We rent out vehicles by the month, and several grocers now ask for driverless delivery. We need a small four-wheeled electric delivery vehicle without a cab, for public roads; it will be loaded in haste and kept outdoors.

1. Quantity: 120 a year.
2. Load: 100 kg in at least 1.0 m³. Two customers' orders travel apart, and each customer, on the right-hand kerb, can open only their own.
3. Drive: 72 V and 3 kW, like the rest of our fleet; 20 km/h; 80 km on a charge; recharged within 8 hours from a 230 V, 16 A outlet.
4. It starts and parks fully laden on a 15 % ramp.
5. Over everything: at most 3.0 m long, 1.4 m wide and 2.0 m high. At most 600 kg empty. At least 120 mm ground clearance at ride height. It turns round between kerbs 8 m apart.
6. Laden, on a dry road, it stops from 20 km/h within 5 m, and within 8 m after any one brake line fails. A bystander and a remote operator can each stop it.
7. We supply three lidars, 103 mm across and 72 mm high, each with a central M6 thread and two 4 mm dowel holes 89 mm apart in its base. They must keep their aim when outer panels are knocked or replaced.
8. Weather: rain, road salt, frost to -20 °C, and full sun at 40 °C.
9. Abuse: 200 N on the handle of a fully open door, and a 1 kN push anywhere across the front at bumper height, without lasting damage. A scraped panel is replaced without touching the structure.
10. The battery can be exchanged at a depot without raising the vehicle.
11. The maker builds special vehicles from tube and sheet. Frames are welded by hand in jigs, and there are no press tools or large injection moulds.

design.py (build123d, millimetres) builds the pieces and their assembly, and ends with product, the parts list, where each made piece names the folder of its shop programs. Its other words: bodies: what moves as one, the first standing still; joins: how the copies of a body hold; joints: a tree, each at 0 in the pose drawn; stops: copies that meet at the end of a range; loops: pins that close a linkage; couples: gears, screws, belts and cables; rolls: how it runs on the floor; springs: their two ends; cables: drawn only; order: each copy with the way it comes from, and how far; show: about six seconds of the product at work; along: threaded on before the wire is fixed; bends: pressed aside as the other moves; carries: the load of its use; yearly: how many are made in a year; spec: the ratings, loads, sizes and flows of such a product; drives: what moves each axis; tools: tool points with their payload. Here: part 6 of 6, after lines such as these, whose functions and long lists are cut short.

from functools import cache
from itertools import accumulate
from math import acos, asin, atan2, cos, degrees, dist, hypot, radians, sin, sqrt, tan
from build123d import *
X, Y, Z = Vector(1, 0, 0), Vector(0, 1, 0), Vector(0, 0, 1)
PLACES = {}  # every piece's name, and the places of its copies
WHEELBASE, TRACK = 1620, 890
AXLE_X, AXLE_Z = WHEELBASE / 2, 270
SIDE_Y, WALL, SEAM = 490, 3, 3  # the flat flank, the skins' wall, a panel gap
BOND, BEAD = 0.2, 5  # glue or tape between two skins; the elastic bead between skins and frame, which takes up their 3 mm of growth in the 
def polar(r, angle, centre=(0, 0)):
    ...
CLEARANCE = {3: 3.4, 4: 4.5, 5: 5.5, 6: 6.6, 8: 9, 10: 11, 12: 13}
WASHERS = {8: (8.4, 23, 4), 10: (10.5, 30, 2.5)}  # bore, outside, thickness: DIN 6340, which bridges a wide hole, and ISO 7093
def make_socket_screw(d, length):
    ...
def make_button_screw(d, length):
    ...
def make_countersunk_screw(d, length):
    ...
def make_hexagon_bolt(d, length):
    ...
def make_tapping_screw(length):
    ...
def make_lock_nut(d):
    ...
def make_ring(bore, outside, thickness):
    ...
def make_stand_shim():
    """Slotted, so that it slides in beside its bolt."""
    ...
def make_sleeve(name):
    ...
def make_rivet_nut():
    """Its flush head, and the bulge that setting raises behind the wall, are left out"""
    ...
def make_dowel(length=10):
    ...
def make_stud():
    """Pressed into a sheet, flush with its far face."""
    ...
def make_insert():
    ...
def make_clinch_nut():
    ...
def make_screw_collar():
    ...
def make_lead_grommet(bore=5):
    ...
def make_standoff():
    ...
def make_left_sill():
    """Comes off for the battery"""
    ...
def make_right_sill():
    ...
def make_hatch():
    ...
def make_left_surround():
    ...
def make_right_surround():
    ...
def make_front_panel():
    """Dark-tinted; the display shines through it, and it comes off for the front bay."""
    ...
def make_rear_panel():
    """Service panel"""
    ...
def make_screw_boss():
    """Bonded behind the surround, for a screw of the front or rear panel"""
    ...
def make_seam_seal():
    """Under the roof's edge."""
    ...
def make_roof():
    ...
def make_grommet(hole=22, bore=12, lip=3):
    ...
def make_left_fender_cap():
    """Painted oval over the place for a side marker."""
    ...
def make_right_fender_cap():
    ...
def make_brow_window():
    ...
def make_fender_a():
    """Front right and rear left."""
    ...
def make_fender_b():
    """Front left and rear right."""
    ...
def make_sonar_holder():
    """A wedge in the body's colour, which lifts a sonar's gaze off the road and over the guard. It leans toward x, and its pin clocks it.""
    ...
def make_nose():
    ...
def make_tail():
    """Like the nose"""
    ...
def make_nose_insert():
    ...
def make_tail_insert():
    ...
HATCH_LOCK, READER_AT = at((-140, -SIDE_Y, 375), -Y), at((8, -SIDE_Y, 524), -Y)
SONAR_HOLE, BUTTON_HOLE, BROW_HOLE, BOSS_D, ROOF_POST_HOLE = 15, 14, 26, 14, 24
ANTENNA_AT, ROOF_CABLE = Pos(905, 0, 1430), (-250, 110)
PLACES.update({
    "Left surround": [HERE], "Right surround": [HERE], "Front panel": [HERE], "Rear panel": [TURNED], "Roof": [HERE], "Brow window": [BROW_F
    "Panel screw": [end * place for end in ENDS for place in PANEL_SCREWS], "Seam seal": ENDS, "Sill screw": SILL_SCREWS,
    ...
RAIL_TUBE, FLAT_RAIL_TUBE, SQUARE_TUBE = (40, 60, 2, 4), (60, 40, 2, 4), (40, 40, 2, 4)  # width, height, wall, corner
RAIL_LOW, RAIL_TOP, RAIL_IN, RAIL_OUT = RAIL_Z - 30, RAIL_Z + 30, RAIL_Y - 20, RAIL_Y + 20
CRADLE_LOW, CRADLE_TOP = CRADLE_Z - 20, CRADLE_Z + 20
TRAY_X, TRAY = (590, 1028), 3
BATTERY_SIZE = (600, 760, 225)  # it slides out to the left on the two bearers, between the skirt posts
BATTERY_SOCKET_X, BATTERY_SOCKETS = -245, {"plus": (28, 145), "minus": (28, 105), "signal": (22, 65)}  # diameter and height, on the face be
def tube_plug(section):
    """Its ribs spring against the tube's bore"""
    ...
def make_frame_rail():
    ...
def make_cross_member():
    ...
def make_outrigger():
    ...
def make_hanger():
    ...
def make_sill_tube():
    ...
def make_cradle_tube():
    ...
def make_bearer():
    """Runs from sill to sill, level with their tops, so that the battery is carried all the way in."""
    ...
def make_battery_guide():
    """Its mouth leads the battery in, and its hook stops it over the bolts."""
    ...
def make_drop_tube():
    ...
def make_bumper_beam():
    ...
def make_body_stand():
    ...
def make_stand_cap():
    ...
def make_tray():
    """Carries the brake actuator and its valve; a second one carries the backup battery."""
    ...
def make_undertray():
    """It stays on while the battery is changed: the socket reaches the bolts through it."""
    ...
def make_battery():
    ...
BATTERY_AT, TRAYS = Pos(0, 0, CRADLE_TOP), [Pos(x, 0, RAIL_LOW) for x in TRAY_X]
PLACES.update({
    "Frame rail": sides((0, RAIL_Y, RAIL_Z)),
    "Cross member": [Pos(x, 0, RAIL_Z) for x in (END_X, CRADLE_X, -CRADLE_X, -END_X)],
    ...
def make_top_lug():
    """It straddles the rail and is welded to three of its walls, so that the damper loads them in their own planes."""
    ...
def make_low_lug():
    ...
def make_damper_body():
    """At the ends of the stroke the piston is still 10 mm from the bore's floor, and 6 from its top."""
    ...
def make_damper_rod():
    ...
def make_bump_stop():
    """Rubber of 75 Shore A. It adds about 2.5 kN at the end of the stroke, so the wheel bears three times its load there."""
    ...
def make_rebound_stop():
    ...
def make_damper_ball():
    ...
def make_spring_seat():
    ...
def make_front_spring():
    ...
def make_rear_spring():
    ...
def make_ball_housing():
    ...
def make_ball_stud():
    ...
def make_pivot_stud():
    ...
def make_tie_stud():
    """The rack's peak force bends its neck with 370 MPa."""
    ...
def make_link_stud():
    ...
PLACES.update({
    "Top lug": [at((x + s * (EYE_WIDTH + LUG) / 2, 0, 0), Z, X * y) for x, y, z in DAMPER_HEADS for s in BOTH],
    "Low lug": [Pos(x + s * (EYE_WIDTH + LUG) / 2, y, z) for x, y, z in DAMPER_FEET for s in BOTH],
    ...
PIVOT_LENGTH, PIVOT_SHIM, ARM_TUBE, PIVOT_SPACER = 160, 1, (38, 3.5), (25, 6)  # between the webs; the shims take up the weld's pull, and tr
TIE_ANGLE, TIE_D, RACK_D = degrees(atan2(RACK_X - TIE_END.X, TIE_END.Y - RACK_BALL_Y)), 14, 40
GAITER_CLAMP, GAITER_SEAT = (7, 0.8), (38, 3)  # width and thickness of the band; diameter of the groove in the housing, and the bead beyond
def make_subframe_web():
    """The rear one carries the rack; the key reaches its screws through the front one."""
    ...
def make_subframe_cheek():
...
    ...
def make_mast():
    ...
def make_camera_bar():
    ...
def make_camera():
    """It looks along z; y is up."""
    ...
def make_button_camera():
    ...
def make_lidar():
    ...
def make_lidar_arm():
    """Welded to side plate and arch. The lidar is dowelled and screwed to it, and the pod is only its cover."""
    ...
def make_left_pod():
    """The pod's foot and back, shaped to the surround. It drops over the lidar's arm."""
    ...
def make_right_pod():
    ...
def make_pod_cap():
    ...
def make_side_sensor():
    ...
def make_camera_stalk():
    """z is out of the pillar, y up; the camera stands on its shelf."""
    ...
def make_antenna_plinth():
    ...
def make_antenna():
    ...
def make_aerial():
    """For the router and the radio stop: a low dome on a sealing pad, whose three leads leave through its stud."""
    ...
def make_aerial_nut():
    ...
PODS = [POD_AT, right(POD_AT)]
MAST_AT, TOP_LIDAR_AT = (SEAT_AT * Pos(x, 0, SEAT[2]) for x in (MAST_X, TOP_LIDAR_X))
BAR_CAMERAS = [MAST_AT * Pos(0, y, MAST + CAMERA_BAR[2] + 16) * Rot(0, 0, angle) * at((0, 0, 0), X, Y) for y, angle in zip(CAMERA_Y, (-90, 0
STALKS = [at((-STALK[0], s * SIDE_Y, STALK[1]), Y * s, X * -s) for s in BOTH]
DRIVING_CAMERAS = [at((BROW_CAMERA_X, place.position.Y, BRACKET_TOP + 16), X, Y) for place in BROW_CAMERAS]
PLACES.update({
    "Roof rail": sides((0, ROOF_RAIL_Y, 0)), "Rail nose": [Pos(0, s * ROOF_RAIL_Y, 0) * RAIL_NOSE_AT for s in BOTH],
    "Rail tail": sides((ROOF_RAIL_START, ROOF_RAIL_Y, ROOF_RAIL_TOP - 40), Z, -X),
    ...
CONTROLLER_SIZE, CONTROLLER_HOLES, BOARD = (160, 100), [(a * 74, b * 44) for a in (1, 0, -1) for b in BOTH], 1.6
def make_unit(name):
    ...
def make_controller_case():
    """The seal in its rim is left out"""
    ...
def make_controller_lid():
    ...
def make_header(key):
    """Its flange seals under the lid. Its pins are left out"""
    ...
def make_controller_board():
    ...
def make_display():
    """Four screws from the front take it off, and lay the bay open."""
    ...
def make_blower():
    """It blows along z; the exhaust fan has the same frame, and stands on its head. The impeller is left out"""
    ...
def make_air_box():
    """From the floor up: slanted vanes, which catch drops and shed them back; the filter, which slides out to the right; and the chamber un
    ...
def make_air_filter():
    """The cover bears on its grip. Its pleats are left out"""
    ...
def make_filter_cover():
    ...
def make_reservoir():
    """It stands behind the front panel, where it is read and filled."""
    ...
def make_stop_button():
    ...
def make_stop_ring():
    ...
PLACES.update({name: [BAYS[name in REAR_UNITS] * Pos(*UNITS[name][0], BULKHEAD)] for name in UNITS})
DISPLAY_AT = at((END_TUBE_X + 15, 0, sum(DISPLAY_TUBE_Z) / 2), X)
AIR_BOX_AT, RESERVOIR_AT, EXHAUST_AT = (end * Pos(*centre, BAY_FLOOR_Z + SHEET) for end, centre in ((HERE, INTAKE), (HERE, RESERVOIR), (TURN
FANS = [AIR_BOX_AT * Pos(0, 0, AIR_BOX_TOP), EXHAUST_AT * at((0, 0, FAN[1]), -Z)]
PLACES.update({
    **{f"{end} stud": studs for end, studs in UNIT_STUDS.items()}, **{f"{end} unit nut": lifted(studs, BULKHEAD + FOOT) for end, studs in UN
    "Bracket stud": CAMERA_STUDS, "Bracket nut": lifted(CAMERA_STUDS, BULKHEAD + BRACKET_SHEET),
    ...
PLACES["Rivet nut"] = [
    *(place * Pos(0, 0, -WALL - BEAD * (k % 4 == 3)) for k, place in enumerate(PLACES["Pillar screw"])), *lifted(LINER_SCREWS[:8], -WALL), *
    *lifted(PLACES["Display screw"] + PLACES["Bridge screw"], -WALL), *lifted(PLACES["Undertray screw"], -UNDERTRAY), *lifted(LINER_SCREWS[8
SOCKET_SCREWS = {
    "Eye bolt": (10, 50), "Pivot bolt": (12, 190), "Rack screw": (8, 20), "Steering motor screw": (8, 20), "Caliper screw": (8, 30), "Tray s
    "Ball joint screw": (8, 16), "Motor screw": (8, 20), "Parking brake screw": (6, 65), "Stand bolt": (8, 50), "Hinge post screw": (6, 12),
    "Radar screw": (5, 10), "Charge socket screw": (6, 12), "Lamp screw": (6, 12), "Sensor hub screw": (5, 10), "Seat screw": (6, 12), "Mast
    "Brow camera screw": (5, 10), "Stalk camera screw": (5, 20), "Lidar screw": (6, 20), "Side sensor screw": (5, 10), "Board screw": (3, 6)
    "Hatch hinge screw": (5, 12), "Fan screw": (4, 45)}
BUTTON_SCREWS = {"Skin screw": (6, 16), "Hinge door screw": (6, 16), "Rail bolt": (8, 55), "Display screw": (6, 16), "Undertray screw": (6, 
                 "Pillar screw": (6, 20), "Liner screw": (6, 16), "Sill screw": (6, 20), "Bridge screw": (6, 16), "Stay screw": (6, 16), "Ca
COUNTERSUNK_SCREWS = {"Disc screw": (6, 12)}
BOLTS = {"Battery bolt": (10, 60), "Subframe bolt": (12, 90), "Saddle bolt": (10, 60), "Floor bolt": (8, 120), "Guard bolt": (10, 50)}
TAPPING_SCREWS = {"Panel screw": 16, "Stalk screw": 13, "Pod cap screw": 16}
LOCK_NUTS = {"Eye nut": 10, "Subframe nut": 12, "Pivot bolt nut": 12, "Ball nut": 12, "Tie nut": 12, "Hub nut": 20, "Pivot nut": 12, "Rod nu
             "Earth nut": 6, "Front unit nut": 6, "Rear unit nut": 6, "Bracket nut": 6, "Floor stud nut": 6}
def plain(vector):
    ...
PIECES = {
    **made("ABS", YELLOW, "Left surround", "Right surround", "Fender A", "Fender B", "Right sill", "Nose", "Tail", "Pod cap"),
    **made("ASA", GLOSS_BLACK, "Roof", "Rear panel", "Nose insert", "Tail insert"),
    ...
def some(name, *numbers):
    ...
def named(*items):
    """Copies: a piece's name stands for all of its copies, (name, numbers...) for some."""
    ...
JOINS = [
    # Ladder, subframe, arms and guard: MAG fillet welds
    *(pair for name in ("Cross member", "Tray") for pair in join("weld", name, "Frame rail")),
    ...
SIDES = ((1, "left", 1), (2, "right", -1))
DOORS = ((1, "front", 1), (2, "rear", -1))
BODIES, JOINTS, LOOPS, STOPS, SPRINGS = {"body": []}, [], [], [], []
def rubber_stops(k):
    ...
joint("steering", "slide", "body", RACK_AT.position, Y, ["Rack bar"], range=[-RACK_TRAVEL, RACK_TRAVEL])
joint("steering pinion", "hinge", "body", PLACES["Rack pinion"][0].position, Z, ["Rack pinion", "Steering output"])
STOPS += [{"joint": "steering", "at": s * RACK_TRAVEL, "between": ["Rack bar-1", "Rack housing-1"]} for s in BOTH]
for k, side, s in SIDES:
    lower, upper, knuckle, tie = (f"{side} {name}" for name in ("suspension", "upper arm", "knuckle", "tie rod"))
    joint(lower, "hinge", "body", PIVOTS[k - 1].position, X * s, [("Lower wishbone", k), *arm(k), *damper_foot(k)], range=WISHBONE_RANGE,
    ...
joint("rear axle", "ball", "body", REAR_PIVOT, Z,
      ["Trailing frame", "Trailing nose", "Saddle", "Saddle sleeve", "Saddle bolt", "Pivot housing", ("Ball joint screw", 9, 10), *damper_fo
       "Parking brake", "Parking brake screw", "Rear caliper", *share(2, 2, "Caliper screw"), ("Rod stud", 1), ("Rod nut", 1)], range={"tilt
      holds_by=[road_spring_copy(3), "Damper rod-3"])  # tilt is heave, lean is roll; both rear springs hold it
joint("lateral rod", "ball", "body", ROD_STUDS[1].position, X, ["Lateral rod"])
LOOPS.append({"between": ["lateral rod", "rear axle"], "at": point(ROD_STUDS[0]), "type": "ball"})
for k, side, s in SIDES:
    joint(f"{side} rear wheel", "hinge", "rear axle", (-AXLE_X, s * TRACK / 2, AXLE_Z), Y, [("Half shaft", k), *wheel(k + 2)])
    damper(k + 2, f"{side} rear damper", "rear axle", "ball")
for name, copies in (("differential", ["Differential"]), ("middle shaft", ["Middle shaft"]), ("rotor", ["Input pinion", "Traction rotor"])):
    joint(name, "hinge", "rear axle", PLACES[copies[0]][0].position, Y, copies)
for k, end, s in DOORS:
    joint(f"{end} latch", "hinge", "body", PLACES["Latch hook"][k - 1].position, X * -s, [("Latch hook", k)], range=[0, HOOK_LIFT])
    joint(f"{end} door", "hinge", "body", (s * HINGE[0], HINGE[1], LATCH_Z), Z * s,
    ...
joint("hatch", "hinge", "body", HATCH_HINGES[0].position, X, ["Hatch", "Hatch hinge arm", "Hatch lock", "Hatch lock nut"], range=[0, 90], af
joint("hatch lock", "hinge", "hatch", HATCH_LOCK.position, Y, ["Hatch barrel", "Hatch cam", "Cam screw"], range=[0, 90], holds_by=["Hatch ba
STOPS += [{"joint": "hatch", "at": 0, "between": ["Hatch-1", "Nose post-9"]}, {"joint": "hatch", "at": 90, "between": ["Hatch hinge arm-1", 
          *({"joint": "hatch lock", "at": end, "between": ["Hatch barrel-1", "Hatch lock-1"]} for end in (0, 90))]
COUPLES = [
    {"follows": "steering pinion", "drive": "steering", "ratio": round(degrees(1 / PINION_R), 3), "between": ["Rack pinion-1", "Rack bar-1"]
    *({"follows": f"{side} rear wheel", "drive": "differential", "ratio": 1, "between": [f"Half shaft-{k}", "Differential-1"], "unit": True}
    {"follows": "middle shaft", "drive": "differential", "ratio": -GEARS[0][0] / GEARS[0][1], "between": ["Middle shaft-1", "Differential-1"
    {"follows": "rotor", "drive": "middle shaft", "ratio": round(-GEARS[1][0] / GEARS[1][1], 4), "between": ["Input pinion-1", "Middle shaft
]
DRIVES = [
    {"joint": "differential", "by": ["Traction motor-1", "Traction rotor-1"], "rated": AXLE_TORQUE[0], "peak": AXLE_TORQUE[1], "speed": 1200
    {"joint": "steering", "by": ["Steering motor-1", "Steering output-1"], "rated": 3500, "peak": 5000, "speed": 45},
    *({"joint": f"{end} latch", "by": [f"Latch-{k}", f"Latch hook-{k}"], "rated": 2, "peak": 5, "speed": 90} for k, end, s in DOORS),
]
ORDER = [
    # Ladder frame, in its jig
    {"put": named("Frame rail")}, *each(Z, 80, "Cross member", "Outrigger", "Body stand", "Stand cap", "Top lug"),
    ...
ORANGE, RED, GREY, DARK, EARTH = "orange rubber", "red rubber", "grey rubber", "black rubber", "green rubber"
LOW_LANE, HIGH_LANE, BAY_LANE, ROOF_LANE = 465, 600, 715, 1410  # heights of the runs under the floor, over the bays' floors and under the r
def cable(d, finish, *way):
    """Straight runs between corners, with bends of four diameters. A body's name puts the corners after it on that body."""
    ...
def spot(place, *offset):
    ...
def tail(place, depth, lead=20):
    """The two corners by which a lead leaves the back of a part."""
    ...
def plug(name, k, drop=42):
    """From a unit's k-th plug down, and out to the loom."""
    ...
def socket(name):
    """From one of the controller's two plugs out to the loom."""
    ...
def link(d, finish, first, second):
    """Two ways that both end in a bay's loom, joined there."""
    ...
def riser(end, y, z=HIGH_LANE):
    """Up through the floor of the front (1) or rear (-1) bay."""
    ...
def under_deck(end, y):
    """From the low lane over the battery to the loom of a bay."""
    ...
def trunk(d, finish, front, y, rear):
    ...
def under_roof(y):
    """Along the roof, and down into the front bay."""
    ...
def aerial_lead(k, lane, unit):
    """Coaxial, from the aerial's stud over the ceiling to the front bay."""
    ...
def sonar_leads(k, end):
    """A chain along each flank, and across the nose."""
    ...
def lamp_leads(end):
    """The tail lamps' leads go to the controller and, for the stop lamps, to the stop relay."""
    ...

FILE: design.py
def flank_leads(k, side, s):
    (x, z), pod, knuckle = SIDE_SENSOR_LEAD, PODS[k - 1], KNUCKLES[0]
    (latch_x, latch_y), radar = LATCH_LEAD, [(x, s * (SIDE_Y + 8), z + 68), (x, s * (SIDE_Y + 18), z), (x, s * 400, z), (LOOM_X, s * 380, z)]
    stalk = [spot(STALKS[k - 1], 0, 6, STALK_REACH - 16), spot(STALKS[k - 1], 0, 6, 66), spot(STALKS[k - 1], 20, -2, 52), spot(STALKS[k - 1], 20, -50, 34), spot(STALKS[k - 1], 0, -140, 20), spot(STALKS[k - 1], 0, -140, -60)]
    end, (front, rear) = DOORS[k - 1][1], (spot(TRAYS[0], *valve_port(circuit, s)[0]) for circuit in CHAMBER_Y)
    return [link(6, DARK, [*(spot(pod, along, s * POD_LEAD[0], POD_LEAD[1]) for along in (-49.5, -150)), (LOOM_X, s * 400, BAY_LANE + 55)], plug("Network switch", 8 - k)),
            link(4, DARK, radar, plug("Computer", 15 + k)),
            link(3, DARK, [*stalk, (-LOOM_X, s * 410, STALK_LEAD[1])], plug("Rear hub", k)),
            link(3, DARK, [*tail(PLACES["Button camera"][k + 5], 18, 40), (-LOOM_X, s * 410, PILLAR_CAMERA[1])], plug("Rear hub", k + 2)),
            link(3, DARK, [*tail(PLACES["Button camera"][k - 1], 18, 14), (0, s * 330, ROOF_LANE), (120, -280 + 10 * s, ROOF_LANE), *under_roof(-280 + 10 * s)], plug("Computer", 4 + k)),
            link(4, GREY, [(s * latch_x, latch_y, LATCH_Z + 34 + 10 * s), (s * latch_x, latch_y, ROOF_LANE - 50), (s * latch_x + 80, latch_y + 60, ROOF_LANE - 20), (300, 180 + 10 * s, ROOF_LANE), *under_roof(180 + 10 * s)],
                 socket(f"{end} latch")),
            cable(5, DARK, (s * RELEASE_LEAD[0], -448, LATCH_Z - 34 + 10 * s), (s * RELEASE_LEAD[0], -448, 900), (s * RELEASE_LEAD[0], RELEASE_LEAD[1], 700), (s * RELEASE_LEAD[0], RELEASE_LEAD[1], 500),
                  (RELEASE_PULL[0], -402, 400), *tail(PLACES["Release pull"][0], 19, 36)[::-1]),  # sheathed wire
            # Brake pipes from the valve's front and rear outlets, with a hose to each caliper; the front one runs by the steering axis, so that the lock hardly moves it
            cable(6, DARK, f"{side} knuckle", *(spot(knuckle, x, s * y, z) for x, y, z in ((-100, CALIPER_Y[0], AXLE_Z), (-100, 368, AXLE_Z), (-50, 356, 312))),
                  "body", *((AXLE_X + x, s * y, z) for x, y, z in ((-90, 295, 310), (-105, 235, 290), (-112, 205, 330), (-112, 205, 425), (-140, 180, 445))),
                  (AXLE_X - 140, front.Y, 445), (AXLE_X - 140, front.Y, front.Z + 30), front + Z * 30, front),
            cable(6, DARK, "rear axle", (-AXLE_X - 100, s * CALIPER_Y[0], AXLE_Z), (-AXLE_X - 100, s * 368, AXLE_Z), (-AXLE_X - 70, s * 350, 330),
                  "body", *((-AXLE_X - 50, s * y, z) for y, z in ((270, 345), (215, 385), (250, 445), (160, 445), (160, 560))),
                  (-490, s * 160, 560), (-465, s * 160, LOW_LANE), (370, s * 160, LOW_LANE), (430, s * 160, LOW_LANE - 15), (470, rear.Y, LOW_LANE - 15), (480, rear.Y, rear.Z), rear)]


def battery_plug(name):
    """It is pulled from the left, with the sill off."""
    side, z = BATTERY_SIZE[1] / 2 + 20, CRADLE_TOP + BATTERY_SOCKETS[name][1]
    return [(BATTERY_SOCKET_X, side, z), (BATTERY_SOCKET_X, side + 45, z), (-345, side + 45, z)]


def from_battery(name, lane):
    way = battery_plug(name)
    return [*way, (-345, lane, way[0][2]), (-450, lane, way[0][2]), (-490, lane, HIGH_LANE + 5), *riser(-1, lane, HIGH_LANE + 5)]


def from_axle(lane, *way):
    """It hangs in a loop for the axle's travel."""
    return ["rear axle", *way, "body", (-880, lane, 420), (-990, lane, HIGH_LANE - 20), *riser(-1, lane, HIGH_LANE - 20)]


def through_bridge(dy):
    """From the top of the bridge down to the sensor hub."""
    x, y = BRIDGE_CABLE
    return [(x, y + dy, BRIDGE_TOP + 30), (x, y + dy, BRIDGE_TOP - 110), (HUB_PLUG.X, HUB_PLUG.Y + 40, HUB_PLUG.Z), HUB_PLUG]


def stay(k, end, s):
    """Wire rope, 7 x 19, that is taut and in line with both sleeves when the door stands open. When it is shut, the rope lies in one wide loop, clear of gasket and shelf."""
    door, body = (Plane(STAY_EYES[n] * STAY_TANG).offset(STAY_EYE[2]) for n in (k - 1, k + 1))
    taut, low = (swung(door.origin, DOOR_SWING) - body.origin).length, SHELF_Z
    for _ in range(12):  # the loop hangs as low as its length lets it
        rope = Spline(door.origin, *((s * x, y, z) for x, y, z in ((*STAY_LOOP_LOW, low), *STAY_LOOP_SIDE)), body.origin, tangents=(door.z_dir, -body.z_dir))
        low += rope.length - taut
    return {"d": 3, "finish": "steel", "through": [[f"{end} door" if n < 8 else "body", plain(rope @ (n / 12)), plain(rope % (n / 12))] for n in range(13)]}


HUB_PLUG = spot(HUB_AT, -40, 74, 36)
STEERING_PLUG = [spot(PLACES["Steering motor"][0], -78, 110, z) for z in (122, 160)]
BRAKE_PLUG = [(TRAY_X[0], -50, RAIL_LOW + 70), (TRAY_X[0], -50, HIGH_LANE + 15)]
STOP_TAILS = [tail(place, 48, 40) for place in PLACES["Stop button"]]
SWITCH_TAIL, DISPLAY_PLUG = tail(PLACES["Main switch"][0], 19, 32), [spot(DISPLAY_AT, 0, 0, -12), spot(DISPLAY_AT, 0, 0, LOOM_X - END_TUBE_X - 15)]
FAN_LEADS = [[spot(place, reach, 0, FAN[1] - 7) for reach in (FAN[0] / 2, LOOM_X - x)] for place, (x, y) in zip(FANS, (INTAKE, EXHAUST))]
CABLES = [
    # 72 V
    link(10, ORANGE, from_battery("plus", 115), plug("Fuse box", 1)), link(10, ORANGE, plug("Fuse box", 2), plug("Contactor", 1)), link(10, ORANGE, plug("Contactor", 2), plug("Inverter", 1)),
    link(10, ORANGE, from_battery("minus", 100), plug("Fuse box", 7)), link(10, ORANGE, plug("Fuse box", 8), plug("Inverter", 2)), link(4, ORANGE, plug("Fuse box", 9), plug("Inverter", 9)),
    *(link(10, ORANGE, from_axle(40 * k - 30, spot(MOTOR_AT, *gland), spot(MOTOR_AT, *gland) - X * 60), plug("Inverter", 3 + k)) for k, gland in enumerate(MOTOR_GLANDS)),
    link(8, ORANGE, plug("Fuse box", 3), plug("Converter", 1)), link(8, ORANGE, plug("Fuse box", 4), plug("Charger", 1, 60)),
    link(8, ORANGE, [*tail(SOCKET_AT, 30, 28), (SOCKET[0], -399, LOW_LANE), (-440, -399, LOW_LANE), (-450, -110, LOW_LANE), *under_deck(-1, -100)[1:]], plug("Charger", 2)),
    cable(5, EARTH, *tail(SOCKET_AT, 30, 22), (EARTH_BOLT[0], CHARGE_Y + 52, EARTH_BOLT[1]), (EARTH_BOLT[0], CHARGE_Y + 16, EARTH_BOLT[1])), link(4, GREY, plug("Charger", 3), plug("Inverter", 13)),
    # Main switch
    cable(4, GREY, *SWITCH_TAIL, (MAIN_SWITCH[0], CHARGE_Y + 51, 452), (-360, CHARGE_Y + 51, 452), (-360, 420, 452), (-360, 420, 310), *battery_plug("signal")[::-1]),
    link(4, GREY, [*SWITCH_TAIL, (MAIN_SWITCH[0], CHARGE_Y + 51, LOW_LANE), (60, -97, LOW_LANE), *under_deck(1, -97)], plug("Distribution box", 11)),
    # 12 V
    link(10, RED, plug("Converter", 2), plug("Fuse box", 5)), trunk(10, RED, plug("Isolator", 1), 140, plug("Fuse box", 6)), link(10, RED, plug("Isolator", 3), plug("Distribution box", 9)),
    link(10, DARK, plug("Converter", 3), plug("Fuse box", 12)), trunk(10, DARK, plug("Isolator", 2), -85, plug("Fuse box", 13)), link(10, DARK, plug("Isolator", 4), plug("Distribution box", 10)),
    link(5, RED, plug("Isolator", 5), DISPLAY_PLUG), link(4, RED, FAN_LEADS[0], plug("Isolator", 6)), link(3, GREY, plug("Isolator", 7), plug("Computer", 18)),
    *(link(10, colour, [(TRAY_X[1] + 25, s * 55, RAIL_LOW + 105), (TRAY_X[1] + 25, s * 55, HIGH_LANE + 25), *riser(1, s * 55, HIGH_LANE + 25)], plug("Distribution box", 6 + k)) for k, s, colour in ((2, 1, RED), (1, -1, DARK))),
    link(8, RED, plug("Distribution box", 6), plug("Stop relay", 2)), link(8, RED, [*STEERING_PLUG, (500, 75, STEERING_PLUG[1].Z), (500, 75, HIGH_LANE), *riser(1, 110)], plug("Stop relay", 3)),
    link(8, RED, [*BRAKE_PLUG, *riser(1, -90, HIGH_LANE + 15)], plug("Distribution box", 5)),
    link(6, RED, plug("Distribution box", 1), plug("Computer", 1)), link(5, RED, plug("Distribution box", 2), socket("supply")), link(5, RED, plug("Distribution box", 3), plug("Network switch", 1)),
    link(5, RED, plug("Distribution box", 4), plug("Stop relay", 1)), link(4, RED, plug("Fuse box", 10), plug("Rear hub", 8)), link(4, RED, FAN_LEADS[1], plug("Fuse box", 11)),
    # Stop circuit
    trunk(5, DARK, plug("Stop relay", 4), 125, STOP_TAILS[0]), cable(5, DARK, *STOP_TAILS[0], *STOP_TAILS[1][::-1]), link(4, GREY, plug("Stop relay", 5), socket("stop relay")),
    link(4, DARK, [*BRAKE_PLUG, *riser(1, -30, HIGH_LANE + 15)], plug("Stop relay", 6)), trunk(6, DARK, plug("Stop relay", 7), 88, plug("Inverter", 12)), link(4, DARK, plug("Inverter", 10), plug("Contactor", 3)),
    link(5, DARK, from_axle(80, spot(MOTOR_AT, 0, -PARKING_BRAKE[0] / 2, MOTOR_LENGTH + 18), spot(MOTOR_AT, 0, -110, MOTOR_LENGTH + 18)), plug("Inverter", 11)),
    # CAN and signals
    link(5, GREY, from_axle(-55, spot(MOTOR_AT, 92, 0, 90), spot(MOTOR_AT, 100, 0, 55), spot(MOTOR_AT, 100, -110, 40)), plug("Inverter", 6)),
    trunk(5, GREY, socket("drive bus"), -125, plug("Inverter", 7)), link(5, GREY, from_battery("signal", 60), plug("Inverter", 8)),
    link(5, GREY, [*BRAKE_PLUG, *riser(1, 20, HIGH_LANE + 25)], socket("chassis bus")),
    cable(5, GREY, *STEERING_PLUG, (505, 60, STEERING_PLUG[1].Z), (505, 60, HIGH_LANE), (505, -50, HIGH_LANE), *BRAKE_PLUG[::-1]), link(5, GREY, plug("Computer", 2), socket("computer bus")),
    link(5, GREY, [*tail(RADAR_AT, 16, 50), (1188, 0, 570), *riser(1, 0, 590)], plug("Computer", 15)),
    link(4, GREY, [*tail(READER_AT, 14, 50), (8, -380, LOW_LANE), (60, -110, LOW_LANE), *under_deck(1, -110)], socket("reader")),
    link(3, GREY, ["front door", (KEY_LOCK[0], DOOR_IN + 13, KEY_LOCK[1] - 9.5), (KEY_LOCK[0], DOOR_IN + 13, 850), (190, DOOR_IN + 4, 850), (800, DOOR_IN + 4, KEY_LEAD_Z), spot(KEY_GROMMET, 0, 0, -25),
                   spot(KEY_GROMMET, 0, 0, 7), (893, DOOR_IN + 17, KEY_LEAD_Z), (HINGE[0] - 10, DOOR_IN + 15, KEY_LEAD_Z), "body", (HINGE[0], DOOR_IN + 12, KEY_LEAD_Z - 60), (HINGE[0], 20 - PLATE_Y, KEY_LEAD_Z - 60),
                   (LOOM_X, 20 - PLATE_Y, KEY_LEAD_Z - 60)], socket("key")),
    link(3, GREY, [spot(LIGHT_BOARD_AT, *LIGHT_BOARD_PLUG, BOARD), spot(LIGHT_BOARD_AT, *LIGHT_BOARD_PLUG, 12), (NOSE_WEB_X + 18, 60, 500), (1200, 60, 500), (1180, 60, 570), *riser(1, 60, 590)], socket("light board")),
    link(4, DARK, [spot(SPEAKER_AT, -28, 0, 15), spot(SPEAKER_AT, -70, 0, 15), spot(SPEAKER_AT, -70, -45, 15), *riser(1, -70, SPEAKER_Z - 45)], plug("Computer", 14)),
    *(lead for k, end, s in DOORS for lead in sonar_leads(k, s) + lamp_leads(s)), *(lead for side in SIDES for lead in flank_leads(*side)),
    # Network and cameras
    link(5, GREY, plug("Computer", 3), plug("Network switch", 2)), link(5, GREY, plug("Router", 1), plug("Network switch", 3)), trunk(6, GREY, plug("Network switch", 4), -140, plug("Rear hub", 6)),
    link(5, GREY, plug("Computer", 13), DISPLAY_PLUG),
    link(7, DARK, [HUB_PLUG, HUB_PLUG + Y * 60, (*ROOF_CABLE, HUB_PLUG.Z + 15), (*ROOF_CABLE, ROOF_LANE + 5), *under_roof(140)], plug("Network switch", 5)),
    link(4, DARK, [ANTENNA_AT.position, ANTENNA_AT.position - Z * 55, *under_roof(-135)[2:]], plug("Computer", 4)),
    aerial_lead(0, 215, plug("Router", 2)), aerial_lead(1, 225, plug("Router", 3)), aerial_lead(2, -150, plug("Stop relay", 9)),
    *(link(3, DARK, [*tail(place, depth, 20), (1080, -130, BRACKET_TOP + 22), (LOOM_X, -130, 1240)], plug("Computer", 7 + k))
      for k, (place, depth) in enumerate([*((place, 14) for place in DRIVING_CAMERAS), (PLACES["Button camera"][5], 18)])),
    *(link(3, DARK, [*tail(place, 18, 22), (LOOM_X, place.position.Y - 12, 1160)], plug("Computer", 11 + k)) for k, place in enumerate(PLACES["Button camera"][2:4])),
    link(3, DARK, [*tail(PLACES["Button camera"][4], 18, 60)], plug("Rear hub", 5)),
    cable(6, DARK, spot(TOP_LIDAR_AT, *polar(LIDAR_D / 2, 215), 9), spot(TOP_LIDAR_AT, *polar(LIDAR_D / 2 + 40, 215), 12), *through_bridge(0)),
    *(cable(3, DARK, spot(MAST_AT, -16, place.position.Y, MAST + 22), spot(MAST_AT, -40, place.position.Y, MAST + 22), *through_bridge(place.position.Y / 36)) for place in BAR_CAMERAS),
    # Brake fluid: the hose falls all the way, and the level switch reports to the actuator
    link(3, GREY, [*BRAKE_PLUG, *riser(1, -10, HIGH_LANE + 15)], [spot(RESERVOIR_AT, -17, 0, 65), (LOOM_X, RESERVOIR[1], BAY_FLOOR_Z + SHEET + 65)]),
    cable(10, DARK, spot(RESERVOIR_AT, -30, 0, 24), (LOOM_X, RESERVOIR[1], BAY_FLOOR_Z + 24), (LOOM_X, 35, BAY_FLOOR_Z + 20), (LOOM_X, 35, HIGH_LANE + 34), (TRAY_X[0], BRAKE_INLET[1], HIGH_LANE + 22), spot(TRAYS[0], *BRAKE_INLET)),
    *(cable(6, DARK, spot(TRAYS[0], -BARREL_D / 2, y, BARREL_Z), spot(TRAYS[0], *valve_port(circuit)[0])) for circuit, y in CHAMBER_Y.items()),  # each chamber to its side of the valve
    # Door stays
    *(stay(*door) for door in DOORS),
]


# ---------------------------------------------------------------- the vehicle
def copies(name, piece):
    return [place * piece for place in PLACES[name]]


def fasteners(name):
    for table, make in ((SOCKET_SCREWS, make_socket_screw), (BUTTON_SCREWS, make_button_screw), (COUNTERSUNK_SCREWS, make_countersunk_screw), (BOLTS, make_hexagon_bolt)):
        if name in table:
            return copies(name, make(*table[name]))
    return copies(name, make_lock_nut(LOCK_NUTS[name]) if name in LOCK_NUTS else make_tapping_screw(TAPPING_SCREWS[name]))


if __name__ == "__main__":
    assembly = Compound(children=[
        *copies("Left surround", make_left_surround()),  # Left surround
        *copies("Right surround", make_right_surround()),  # Right surround
        *copies("Front panel", make_front_panel()),  # Front panel
        *copies("Rear panel", make_rear_panel()),  # Rear panel
        *copies("Roof", make_roof()),  # Roof
        *copies("Brow window", make_brow_window()),  # Brow window
        *fasteners("Panel screw"),  # Panel screw
        *copies("Seam seal", make_seam_seal()),  # Seam seal
        *fasteners("Sill screw"),  # Sill screw
        *copies("Fender A", make_fender_a()),  # Fender A
        *copies("Fender B", make_fender_b()),  # Fender B
        *copies("Left fender cap", make_left_fender_cap()),  # Left fender cap
        *copies("Right fender cap", make_right_fender_cap()),  # Right fender cap
        *copies("Left sill", make_left_sill()),  # Left sill
        *copies("Right sill", make_right_sill()),  # Right sill
        *copies("Hatch", make_hatch()),  # Hatch
        *copies("Nose", make_nose()),  # Nose
        *copies("Tail", make_tail()),  # Tail
        *copies("Nose insert", make_nose_insert()),  # Nose insert
        *copies("Tail insert", make_tail_insert()),  # Tail insert
        *fasteners("Skin screw"),  # Skin screw
        *copies("Screw boss", make_screw_boss()),  # Screw boss
        *copies("Sonar", make_sonar()),  # Sonar
        *copies("Sonar holder", make_sonar_holder()),  # Sonar holder
        *copies("Frame rail", make_frame_rail()),  # Frame rail
        *copies("Cross member", make_cross_member()),  # Cross member
        *copies("Outrigger", make_outrigger()),  # Outrigger
        *copies("Hanger", make_hanger()),  # Hanger
        *copies("Sill tube", make_sill_tube()),  # Sill tube
        *copies("Tube plug", tube_plug(SQUARE_TUBE)),  # Tube plug
        *copies("Rail plug", tube_plug(RAIL_TUBE)),  # Rail plug
        *copies("Cradle tube", make_cradle_tube()),  # Cradle tube
        *copies("Bearer", make_bearer()),  # Bearer
        *copies("Bearer sleeve", make_sleeve("Bearer sleeve")),  # Bearer sleeve
        *copies("Battery guide", make_battery_guide()),  # Battery guide
        *copies("Drop tube", make_drop_tube()),  # Drop tube
        *copies("Bumper beam", make_bumper_beam()),  # Bumper beam
        *copies("Body stand", make_body_stand()),  # Body stand
        *copies("Stand cap", make_stand_cap()),  # Stand cap
        *copies("Stand shim", make_stand_shim()),  # Stand shim
        *copies("Tray", make_tray()),  # Tray
        *copies("Undertray", make_undertray()),  # Undertray
        *fasteners("Undertray screw"),  # Undertray screw
        *copies("Battery", make_battery()),  # Battery
        *copies("Battery washer", make_ring(*WASHERS[10])),  # Battery washer
        *fasteners("Battery bolt"),  # Battery bolt
        *copies("Top lug", make_top_lug()),  # Top lug
        *copies("Low lug", make_low_lug()),  # Low lug
        *copies("Damper body", make_damper_body()),  # Damper body
        *copies("Damper rod", make_damper_rod()),  # Damper rod
        *copies("Bump stop", make_bump_stop()),  # Bump stop
        *copies("Rebound stop", make_rebound_stop()),  # Rebound stop
        *copies("Damper ball", make_damper_ball()),  # Damper ball
        *copies("Spring seat", make_spring_seat()),  # Spring seat
        *copies("Front spring", make_front_spring()),  # Front spring
        *copies("Rear spring", make_rear_spring()),  # Rear spring
        *fasteners("Eye bolt"),  # Eye bolt
        *fasteners("Eye nut"),  # Eye nut
        *copies("Subframe web", make_subframe_web()),  # Subframe web
        *copies("Subframe cheek", make_subframe_cheek()),  # Subframe cheek
        *copies("Subframe foot", make_subframe_foot()),  # Subframe foot
        *copies("Subframe sleeve", make_sleeve("Subframe sleeve")),  # Subframe sleeve
        *fasteners("Subframe bolt"),  # Subframe bolt
        *fasteners("Subframe nut"),  # Subframe nut
        *copies("Lower wishbone", make_lower_wishbone()),  # Lower wishbone
        *copies("Upper wishbone", make_upper_wishbone()),  # Upper wishbone
        *copies("Pivot tube", make_pivot_tube()),  # Pivot tube
        *copies("Pivot bush", make_pivot_bush()),  # Pivot bush
        *copies("Pivot core", make_pivot_core()),  # Pivot core
        *copies("Pivot spacer", make_pivot_spacer()),  # Pivot spacer
        *copies("Pivot shim", make_ring(13, 19, PIVOT_SHIM)),  # Pivot shim
        *fasteners("Pivot bolt"),  # Pivot bolt
        *fasteners("Pivot bolt nut"),  # Pivot bolt nut
        *copies("Ball housing", make_ball_housing()),  # Ball housing
        *copies("Ball stud", make_ball_stud()),  # Ball stud
        *fasteners("Ball nut"),  # Ball nut
        *copies("Knuckle", make_knuckle()),  # Knuckle
        *copies("Steering arm", make_steering_arm()),  # Steering arm
        *copies("Shoulder bolt", make_shoulder_bolt()),  # Shoulder bolt
        *fasteners("Shoulder nut"),  # Shoulder nut
        *copies("Rack housing", make_rack_housing()),  # Rack housing
        *copies("Rack bar", make_rack_bar()),  # Rack bar

        *copies("Rack pinion", make_rack_pinion()),  # Rack pinion
        *fasteners("Rack screw"),  # Rack screw
        *copies("Tie rod", make_tie_rod()),  # Tie rod
        *copies("Gaiter", make_gaiter()),  # Gaiter
        *copies("Gaiter clamp", gaiter_clamp(GAITER_SEAT[0])),  # Gaiter clamp
        *copies("Gaiter clip", gaiter_clamp(TIE_D)),  # Gaiter clip
        *copies("Tie stud", make_tie_stud()),  # Tie stud
        *fasteners("Tie nut"),  # Tie nut
        *copies("Steering motor", make_steering_motor()),  # Steering motor
        *copies("Steering output", make_steering_output()),  # Steering output
        *fasteners("Steering motor screw"),  # Steering motor screw
        *copies("Stub axle", make_stub_axle()),  # Stub axle
        *copies("Hub", make_hub()),  # Hub
        *fasteners("Hub nut"),  # Hub nut
        *copies("Circlip", make_circlip()),  # Circlip
        *copies("Bearing collar", make_bearing_collar()),  # Bearing collar
        *copies("Bearing inner", make_bearing_inner()),  # Bearing inner
        *copies("Bearing outer", make_bearing_outer()),  # Bearing outer
        *copies("Brake disc", make_brake_disc()),  # Brake disc
        *fasteners("Disc screw"),  # Disc screw
        *copies("Wheel", make_wheel()),  # Wheel
        *copies("Tyre", make_tyre()),  # Tyre
        *copies("Wheel bolt", make_wheel_bolt()),  # Wheel bolt
        *copies("Caliper", make_caliper()),  # Caliper
        *copies("Rear caliper", make_rear_caliper()),  # Rear caliper
        *fasteners("Caliper screw"),  # Caliper screw
        *copies("Brake actuator", make_brake_actuator()),  # Brake actuator
        *copies("Brake valve", make_brake_valve()),  # Brake valve
        *copies("Backup battery", make_backup_battery()),  # Backup battery
        *fasteners("Tray screw"),  # Tray screw
        *copies("Trailing frame", make_trailing_frame()),  # Trailing frame
        *copies("Saddle", make_saddle()),  # Saddle
        *copies("Trailing nose", make_trailing_nose()),  # Trailing nose
        *copies("Saddle sleeve", make_sleeve("Saddle sleeve")),  # Saddle sleeve
        *fasteners("Saddle bolt"),  # Saddle bolt
        *copies("Pivot bracket", make_pivot_bracket()),  # Pivot bracket
        *copies("Pivot housing", make_ball_housing()),  # Pivot housing
        *copies("Pivot stud", make_pivot_stud()),  # Pivot stud
        *fasteners("Pivot nut"),  # Pivot nut
        *fasteners("Ball joint screw"),  # Ball joint screw
        *copies("Rod hanger", make_rod_hanger()),  # Rod hanger
        *copies("Lateral rod", make_lateral_rod()),  # Lateral rod
        *copies("Rod stud", make_link_stud()),  # Rod stud
        *fasteners("Rod nut"),  # Rod nut
        *copies("Transaxle", make_transaxle()),  # Transaxle
        *copies("Half shaft", make_half_shaft()),  # Half shaft
        *copies("Differential", make_differential()),  # Differential
        *copies("Middle shaft", make_middle_shaft()),  # Middle shaft
        *copies("Input pinion", make_input_pinion()),  # Input pinion
        *copies("Traction motor", make_traction_motor()),  # Traction motor
        *copies("Traction rotor", make_traction_rotor()),  # Traction rotor
        *fasteners("Motor screw"),  # Motor screw
        *copies("Parking brake", make_parking_brake()),  # Parking brake
        *fasteners("Parking brake screw"),  # Parking brake screw
        *copies("Arch", make_arch()),  # Arch
        *copies("Waist rail", make_waist_rail()),  # Waist rail
        *copies("Left side plate", make_left_side_plate()),  # Left side plate
        *copies("Right side plate", make_right_side_plate()),  # Right side plate
        *copies("Door post", make_door_post()),  # Door post
        *copies("Skirt post", make_skirt_post()),  # Skirt post
        *copies("Cross tube", make_cross_tube()),  # Cross tube
        *copies("Floor tube", make_floor_tube()),  # Floor tube
        *copies("Deck tube", make_deck_tube()),  # Deck tube
        *copies("Display tube", make_display_tube()),  # Display tube
        *copies("Roof post", make_roof_post()),  # Roof post
        *copies("Lamp plate", make_lamp_plate()),  # Lamp plate
        *copies("Floor", make_floor()),  # Floor
        *copies("Ceiling", make_ceiling()),  # Ceiling
        *copies("Divider", make_divider()),  # Divider
        *copies("Shelf", make_shelf()),  # Shelf
        *copies("Front bulkhead", make_front_bulkhead()),  # Front bulkhead
        *copies("Rear bulkhead", make_rear_bulkhead()),  # Rear bulkhead
        *copies("Front bay floor", make_front_bay_floor()),  # Front bay floor
        *copies("Rear bay floor", make_rear_bay_floor()),  # Rear bay floor
        *copies("Loom seal", make_loom_seal()),  # Loom seal
        *copies("Camera bracket", make_camera_bracket()),  # Camera bracket
        *copies("Body washer", make_ring(*WASHERS[8])),  # Body washer
        *fasteners("Floor bolt"),  # Floor bolt
        *fasteners("Floor nut"),  # Floor nut
        *fasteners("Stand bolt"),  # Stand bolt
        *copies("Arch liner", make_arch_liner()),  # Arch liner
        *copies("Liner bracket", make_liner_bracket()),  # Liner bracket
        *copies("Corner stay A", make_corner_stay_a()),  # Corner stay A
        *copies("Corner stay B", make_corner_stay_b()),  # Corner stay B
        *copies("Corner bead A", make_corner_bead_a()),  # Corner bead A
        *copies("Corner bead B", make_corner_bead_b()),  # Corner bead B
        *copies("Splash plate", make_splash_plate()),  # Splash plate
        *fasteners("Liner screw"),  # Liner screw
        *copies("Front pillar panel", make_front_pillar_panel()),  # Front pillar panel
        *copies("Rear pillar panel", make_rear_pillar_panel()),  # Rear pillar panel
        *fasteners("Pillar screw"),  # Pillar screw
        *copies("Left cover", make_left_cover()),  # Left cover
        *copies("Panel spacer", make_ring(CLEARANCE[6], 14, BEAD)),  # Panel spacer
        *copies("Surround bead", make_surround_bead()),  # Surround bead
        *copies("Fender bead", make_fender_bead()),  # Fender bead
        *copies("Sill bead", make_sill_bead()),  # Sill bead
        *copies("Cover bead", make_cover_bead()),  # Cover bead
        *copies("Cover foot bead", make_cover_foot_bead()),  # Cover foot bead
        *copies("Deck sleeve", make_sleeve("Deck sleeve")),  # Deck sleeve
        *copies("Outrigger sleeve", make_sleeve("Outrigger sleeve")),  # Outrigger sleeve
        *copies("Front door skin", make_front_door_skin()),  # Front door skin
        *copies("Rear door skin", make_rear_door_skin()),  # Rear door skin
        *copies("Front door shell", make_front_door_shell()),  # Front door shell
        *copies("Rear door shell", make_rear_door_shell()),  # Rear door shell
        *copies("Door rib", make_door_rib()),  # Door rib
        *copies("Gasket", make_gasket()),  # Gasket
        *copies("Hinge strap", make_hinge_strap()),  # Hinge strap
        *copies("Hinge post leaf", make_hinge_post_leaf()),  # Hinge post leaf
        *copies("Hinge door leaf", make_hinge_door_leaf()),  # Hinge door leaf
        *fasteners("Hinge post screw"),  # Hinge post screw
        *fasteners("Hinge door screw"),  # Hinge door screw
        *copies("Handle", make_handle()),  # Handle
        *copies("Key lock", make_key_lock()),  # Key lock
        *copies("Key lock nut", make_key_lock_nut()),  # Key lock nut
        *copies("Striker block", make_striker_block()),  # Striker block
        *copies("Striker", make_striker()),  # Striker
        *fasteners("Striker screw"),  # Striker screw
        *copies("Stay block", make_stay_block()),  # Stay block
        *copies("Stay eye", make_stay_eye()),  # Stay eye
        *fasteners("Stay screw"),  # Stay screw
        *copies("Latch", make_latch()),  # Latch
        *copies("Latch hook", make_latch_hook()),  # Latch hook
        *fasteners("Latch bolt"),  # Latch bolt
        *fasteners("Latch nut"),  # Latch nut
        *copies("Guard loop", make_guard_loop()),  # Guard loop
        *copies("Guard hoop", make_guard_hoop()),  # Guard hoop
        *copies("Guard arm", make_guard_arm()),  # Guard arm
        *copies("Guard plate", make_guard_plate()),  # Guard plate
        *fasteners("Guard bolt"),  # Guard bolt
        *copies("Nose bracket", make_nose_bracket()),  # Nose bracket
        *copies("Nose post", make_nose_post()),  # Nose post
        *copies("Radar", make_radar()),  # Radar
        *fasteners("Radar screw"),  # Radar screw
        *copies("Charge plate", make_charge_plate()),  # Charge plate
        *copies("Charge socket", make_charge_socket()),  # Charge socket
        *fasteners("Charge socket screw"),  # Charge socket screw
        *copies("Headlamp", make_lamp()),  # Headlamp
        *copies("Headlamp lens", make_lamp_lens()),  # Headlamp lens
        *copies("Tail lamp", make_lamp()),  # Tail lamp
        *copies("Tail lamp lens", make_lamp_lens()),  # Tail lamp lens
        *copies("Speaker", make_speaker()),  # Speaker
        *fasteners("Lamp screw"),  # Lamp screw
        *copies("Green lens", make_green_lens()),  # Green lens
        *copies("Light board", make_light_board()),  # Light board
        *copies("Card reader", make_card_reader()),  # Card reader
        *copies("Hatch hinge base", make_hatch_hinge_base()),  # Hatch hinge base
        *copies("Hatch hinge arm", make_hatch_hinge_arm()),  # Hatch hinge arm
        *fasteners("Hatch hinge screw"),  # Hatch hinge screw
        *copies("Hatch lock", make_hatch_lock()),  # Hatch lock
        *copies("Hatch barrel", make_hatch_barrel()),  # Hatch barrel
        *copies("Hatch cam", make_hatch_cam()),  # Hatch cam
        *fasteners("Cam screw"),  # Cam screw
        *copies("Hatch lock nut", make_hatch_lock_nut()),  # Hatch lock nut
        *copies("Main switch", make_key_lock()),  # Main switch
        *copies("Main switch nut", make_key_lock_nut()),  # Main switch nut
        *copies("Release pull", make_release_pull()),  # Release pull
        *copies("Release nut", make_key_lock_nut()),  # Release nut
        *fasteners("Earth bolt"),  # Earth bolt
        *fasteners("Earth nut"),  # Earth nut
        *copies("Beam sleeve", make_sleeve("Beam sleeve")),  # Beam sleeve
        *copies("Roof rail", make_roof_rail()),  # Roof rail
        *copies("Rail nose", make_rail_nose()),  # Rail nose
        *copies("Rail tail", make_rail_tail()),  # Rail tail
        *fasteners("Rail bolt"),  # Rail bolt
        *copies("Bridge", make_bridge()),  # Bridge
        *copies("Bridge face", make_bridge_face()),  # Bridge face
        *copies("Bridge deck", make_bridge_deck()),  # Bridge deck
        *fasteners("Bridge screw"),  # Bridge screw
        *copies("Sensor hub", make_sensor_hub()),  # Sensor hub
        *fasteners("Sensor hub screw"),  # Sensor hub screw
        *copies("Sensor seat", make_sensor_seat()),  # Sensor seat
        *fasteners("Seat screw"),  # Seat screw
        *copies("Mast", make_mast()),  # Mast
        *copies("Camera bar", make_camera_bar()),  # Camera bar
        *fasteners("Mast screw"),  # Mast screw
        *copies("Camera", make_camera()),  # Camera
        *fasteners("Bar camera screw"),  # Bar camera screw
        *fasteners("Brow camera screw"),  # Brow camera screw
        *fasteners("Stalk camera screw"),  # Stalk camera screw
        *copies("Button camera", make_button_camera()),  # Button camera
        *copies("Lidar", make_lidar()),  # Lidar
        *fasteners("Lidar screw"),  # Lidar screw
        *copies("Lidar arm", make_lidar_arm()),  # Lidar arm
        *copies("Lidar dowel", make_dowel(LIDAR_DOWEL)),  # Lidar dowel
        *copies("Left pod", make_left_pod()),  # Left pod
        *copies("Right pod", make_right_pod()),  # Right pod
        *copies("Pod cap", make_pod_cap()),  # Pod cap
        *fasteners("Pod cap screw"),  # Pod cap screw
        *copies("Side sensor", make_side_sensor()),  # Side sensor
        *fasteners("Side sensor screw"),  # Side sensor screw
        *copies("Camera stalk", make_camera_stalk()),  # Camera stalk
        *fasteners("Stalk screw"),  # Stalk screw
        *copies("Antenna plinth", make_antenna_plinth()),  # Antenna plinth
        *copies("Antenna", make_antenna()),  # Antenna
        *copies("Aerial", make_aerial()),  # Aerial
        *copies("Aerial nut", make_aerial_nut()),  # Aerial nut
        *copies("Rail sleeve", make_sleeve("Rail sleeve")),  # Rail sleeve
        *copies("Screw collar", make_screw_collar()),  # Screw collar
        *copies("Dowel", make_dowel()),  # Dowel
        *copies("Grommet", make_grommet()),  # Grommet
        *copies("Roof grommet", make_grommet(bore=7, lip=2)),  # Roof grommet
        *copies("Post grommet", make_grommet(ROOF_POST_HOLE, ROOF_POST_D - 0.4, 2.5)),  # Post grommet
        *copies("Blind grommet", make_lead_grommet(0)),  # Blind grommet
        *copies("Lead grommet", make_lead_grommet()),  # Lead grommet
        *copies("Rivet nut", make_rivet_nut()),  # Rivet nut
        *copies("Computer", make_unit("Computer")),  # Computer
        *copies("Router", make_unit("Router")),  # Router
        *copies("Network switch", make_unit("Network switch")),  # Network switch
        *copies("Distribution box", make_unit("Distribution box")),  # Distribution box
        *copies("Stop relay", make_unit("Stop relay")),  # Stop relay
        *copies("Isolator", make_unit("Isolator")),  # Isolator
        *copies("Controller case", make_controller_case()),  # Controller case
        *copies("Inverter", make_unit("Inverter")),  # Inverter
        *copies("Contactor", make_unit("Contactor")),  # Contactor
        *copies("Fuse box", make_unit("Fuse box")),  # Fuse box
        *copies("Converter", make_unit("Converter")),  # Converter
        *copies("Charger", make_unit("Charger")),  # Charger
        *copies("Rear hub", make_unit("Rear hub")),  # Rear hub
        *copies("Front stud", make_stud()),  # Front stud
        *copies("Rear stud", make_stud()),  # Rear stud
        *copies("Bracket stud", make_stud()),  # Bracket stud
        *copies("Floor stud", make_stud()),  # Floor stud
        *fasteners("Front unit nut"),  # Front unit nut
        *fasteners("Rear unit nut"),  # Rear unit nut
        *fasteners("Bracket nut"),  # Bracket nut
        *fasteners("Floor stud nut"),  # Floor stud nut
        *copies("Blower", make_blower()),  # Blower
        *copies("Exhaust fan", make_blower()),  # Exhaust fan
        *fasteners("Fan screw"),  # Fan screw
        *copies("Clinch nut", make_clinch_nut()),  # Clinch nut
        *copies("Air box", make_air_box()),  # Air box
        *copies("Insert", make_insert()),  # Insert
        *copies("Air filter", make_air_filter()),  # Air filter
        *copies("Filter cover", make_filter_cover()),  # Filter cover
        *fasteners("Filter screw"),  # Filter screw
        *copies("Reservoir", make_reservoir()),  # Reservoir
        *copies("Controller board", make_controller_board()),  # Controller board
        *copies("Black header", make_header(-12)),  # Black header
        *copies("Grey header", make_header(12)),  # Grey header
        *fasteners("Controller screw"),  # Controller screw
        *copies("Controller lid", make_controller_lid()),  # Controller lid
        *fasteners("Lid screw"),  # Lid screw
        *copies("Standoff", make_standoff()),  # Standoff
        *fasteners("Board screw"),  # Board screw
        *copies("Display", make_display()),  # Display
        *fasteners("Display screw"),  # Display screw
        *copies("Stop button", make_stop_button()),  # Stop button
        *copies("Stop ring", make_stop_ring()),  # Stop ring
    ])

PAYLOAD = 100  # kg
product = {
    "name": "Cabless delivery vehicle",
    "yearly": 120,
    "pieces": PIECES,
    "bodies": BODIES,
    "joins": JOINS,
    "joints": JOINTS,
    "stops": STOPS,
    "loops": LOOPS,
    "couples": COUPLES,
    "springs": SPRINGS,
    "bends": [pair for k in range(1, 5) for pair in rubber_stops(k)]
             + [[f"Gaiter-{k}", copy] for k, side, s in SIDES for copy in named("Rack bar", ("Tie rod", k), ("Gaiter clip", k))],
    "drives": DRIVES,
    "tools": [{"on": "Floor-1", "at": [0, 0, FLOOR_Z + 15 + SHEET], "payload_kg": PAYLOAD}],
    "carries": [{"on": ["Floor-1"], "newtons": 7 * PAYLOAD}, {"on": some("Shelf"), "newtons": 3 * PAYLOAD}],
    "rolls": {"along": [1, 0, 0], "wheels": [[f"{side} {end} wheel", f"Tyre-{2 * n + k - 2}"] for n, end, _ in DOORS for k, side, s in SIDES],
              "driven_by": "left rear wheel"},  # the differential drives both rear wheels
    "cables": CABLES,
    "order": ORDER,
    "show": [
        {"move": {"differential": 120, "steering": -36, "left suspension": 1, "right suspension": 1}, "seconds": 0.8},
        {"move": {"differential": 280, "steering": 44, "left suspension": 6, "right suspension": 6, "rear axle.tilt": 4}, "seconds": 1.5},
        {"move": {"differential": 360, "steering": 0, "left suspension": 0, "right suspension": 0, "rear axle.tilt": 0}, "seconds": 0.9},
        {"move": {"front latch": HOOK_LIFT, "rear latch": HOOK_LIFT}, "light": True, "seconds": 0.55},
        {"move": {"front door": DOOR_SWING, "rear door": DOOR_SWING}, "seconds": 1.4},
        {"move": {"front door": 0, "rear door": 0}, "seconds": 1.2},
        {"move": {"front latch": 0, "rear latch": 0}, "seconds": 0.55},
    ],
    "spec": {"grams": 500000, "volts": 72, "watts": 3000,
             "loads": [{"on": f"Tyre-{k}", "newtons": 1850, "way": [-1, 0, 0], "at": [AXLE_X, s * TRACK / 2, 0]} for k, side, s in SIDES]},  # a hard stop, laden
}
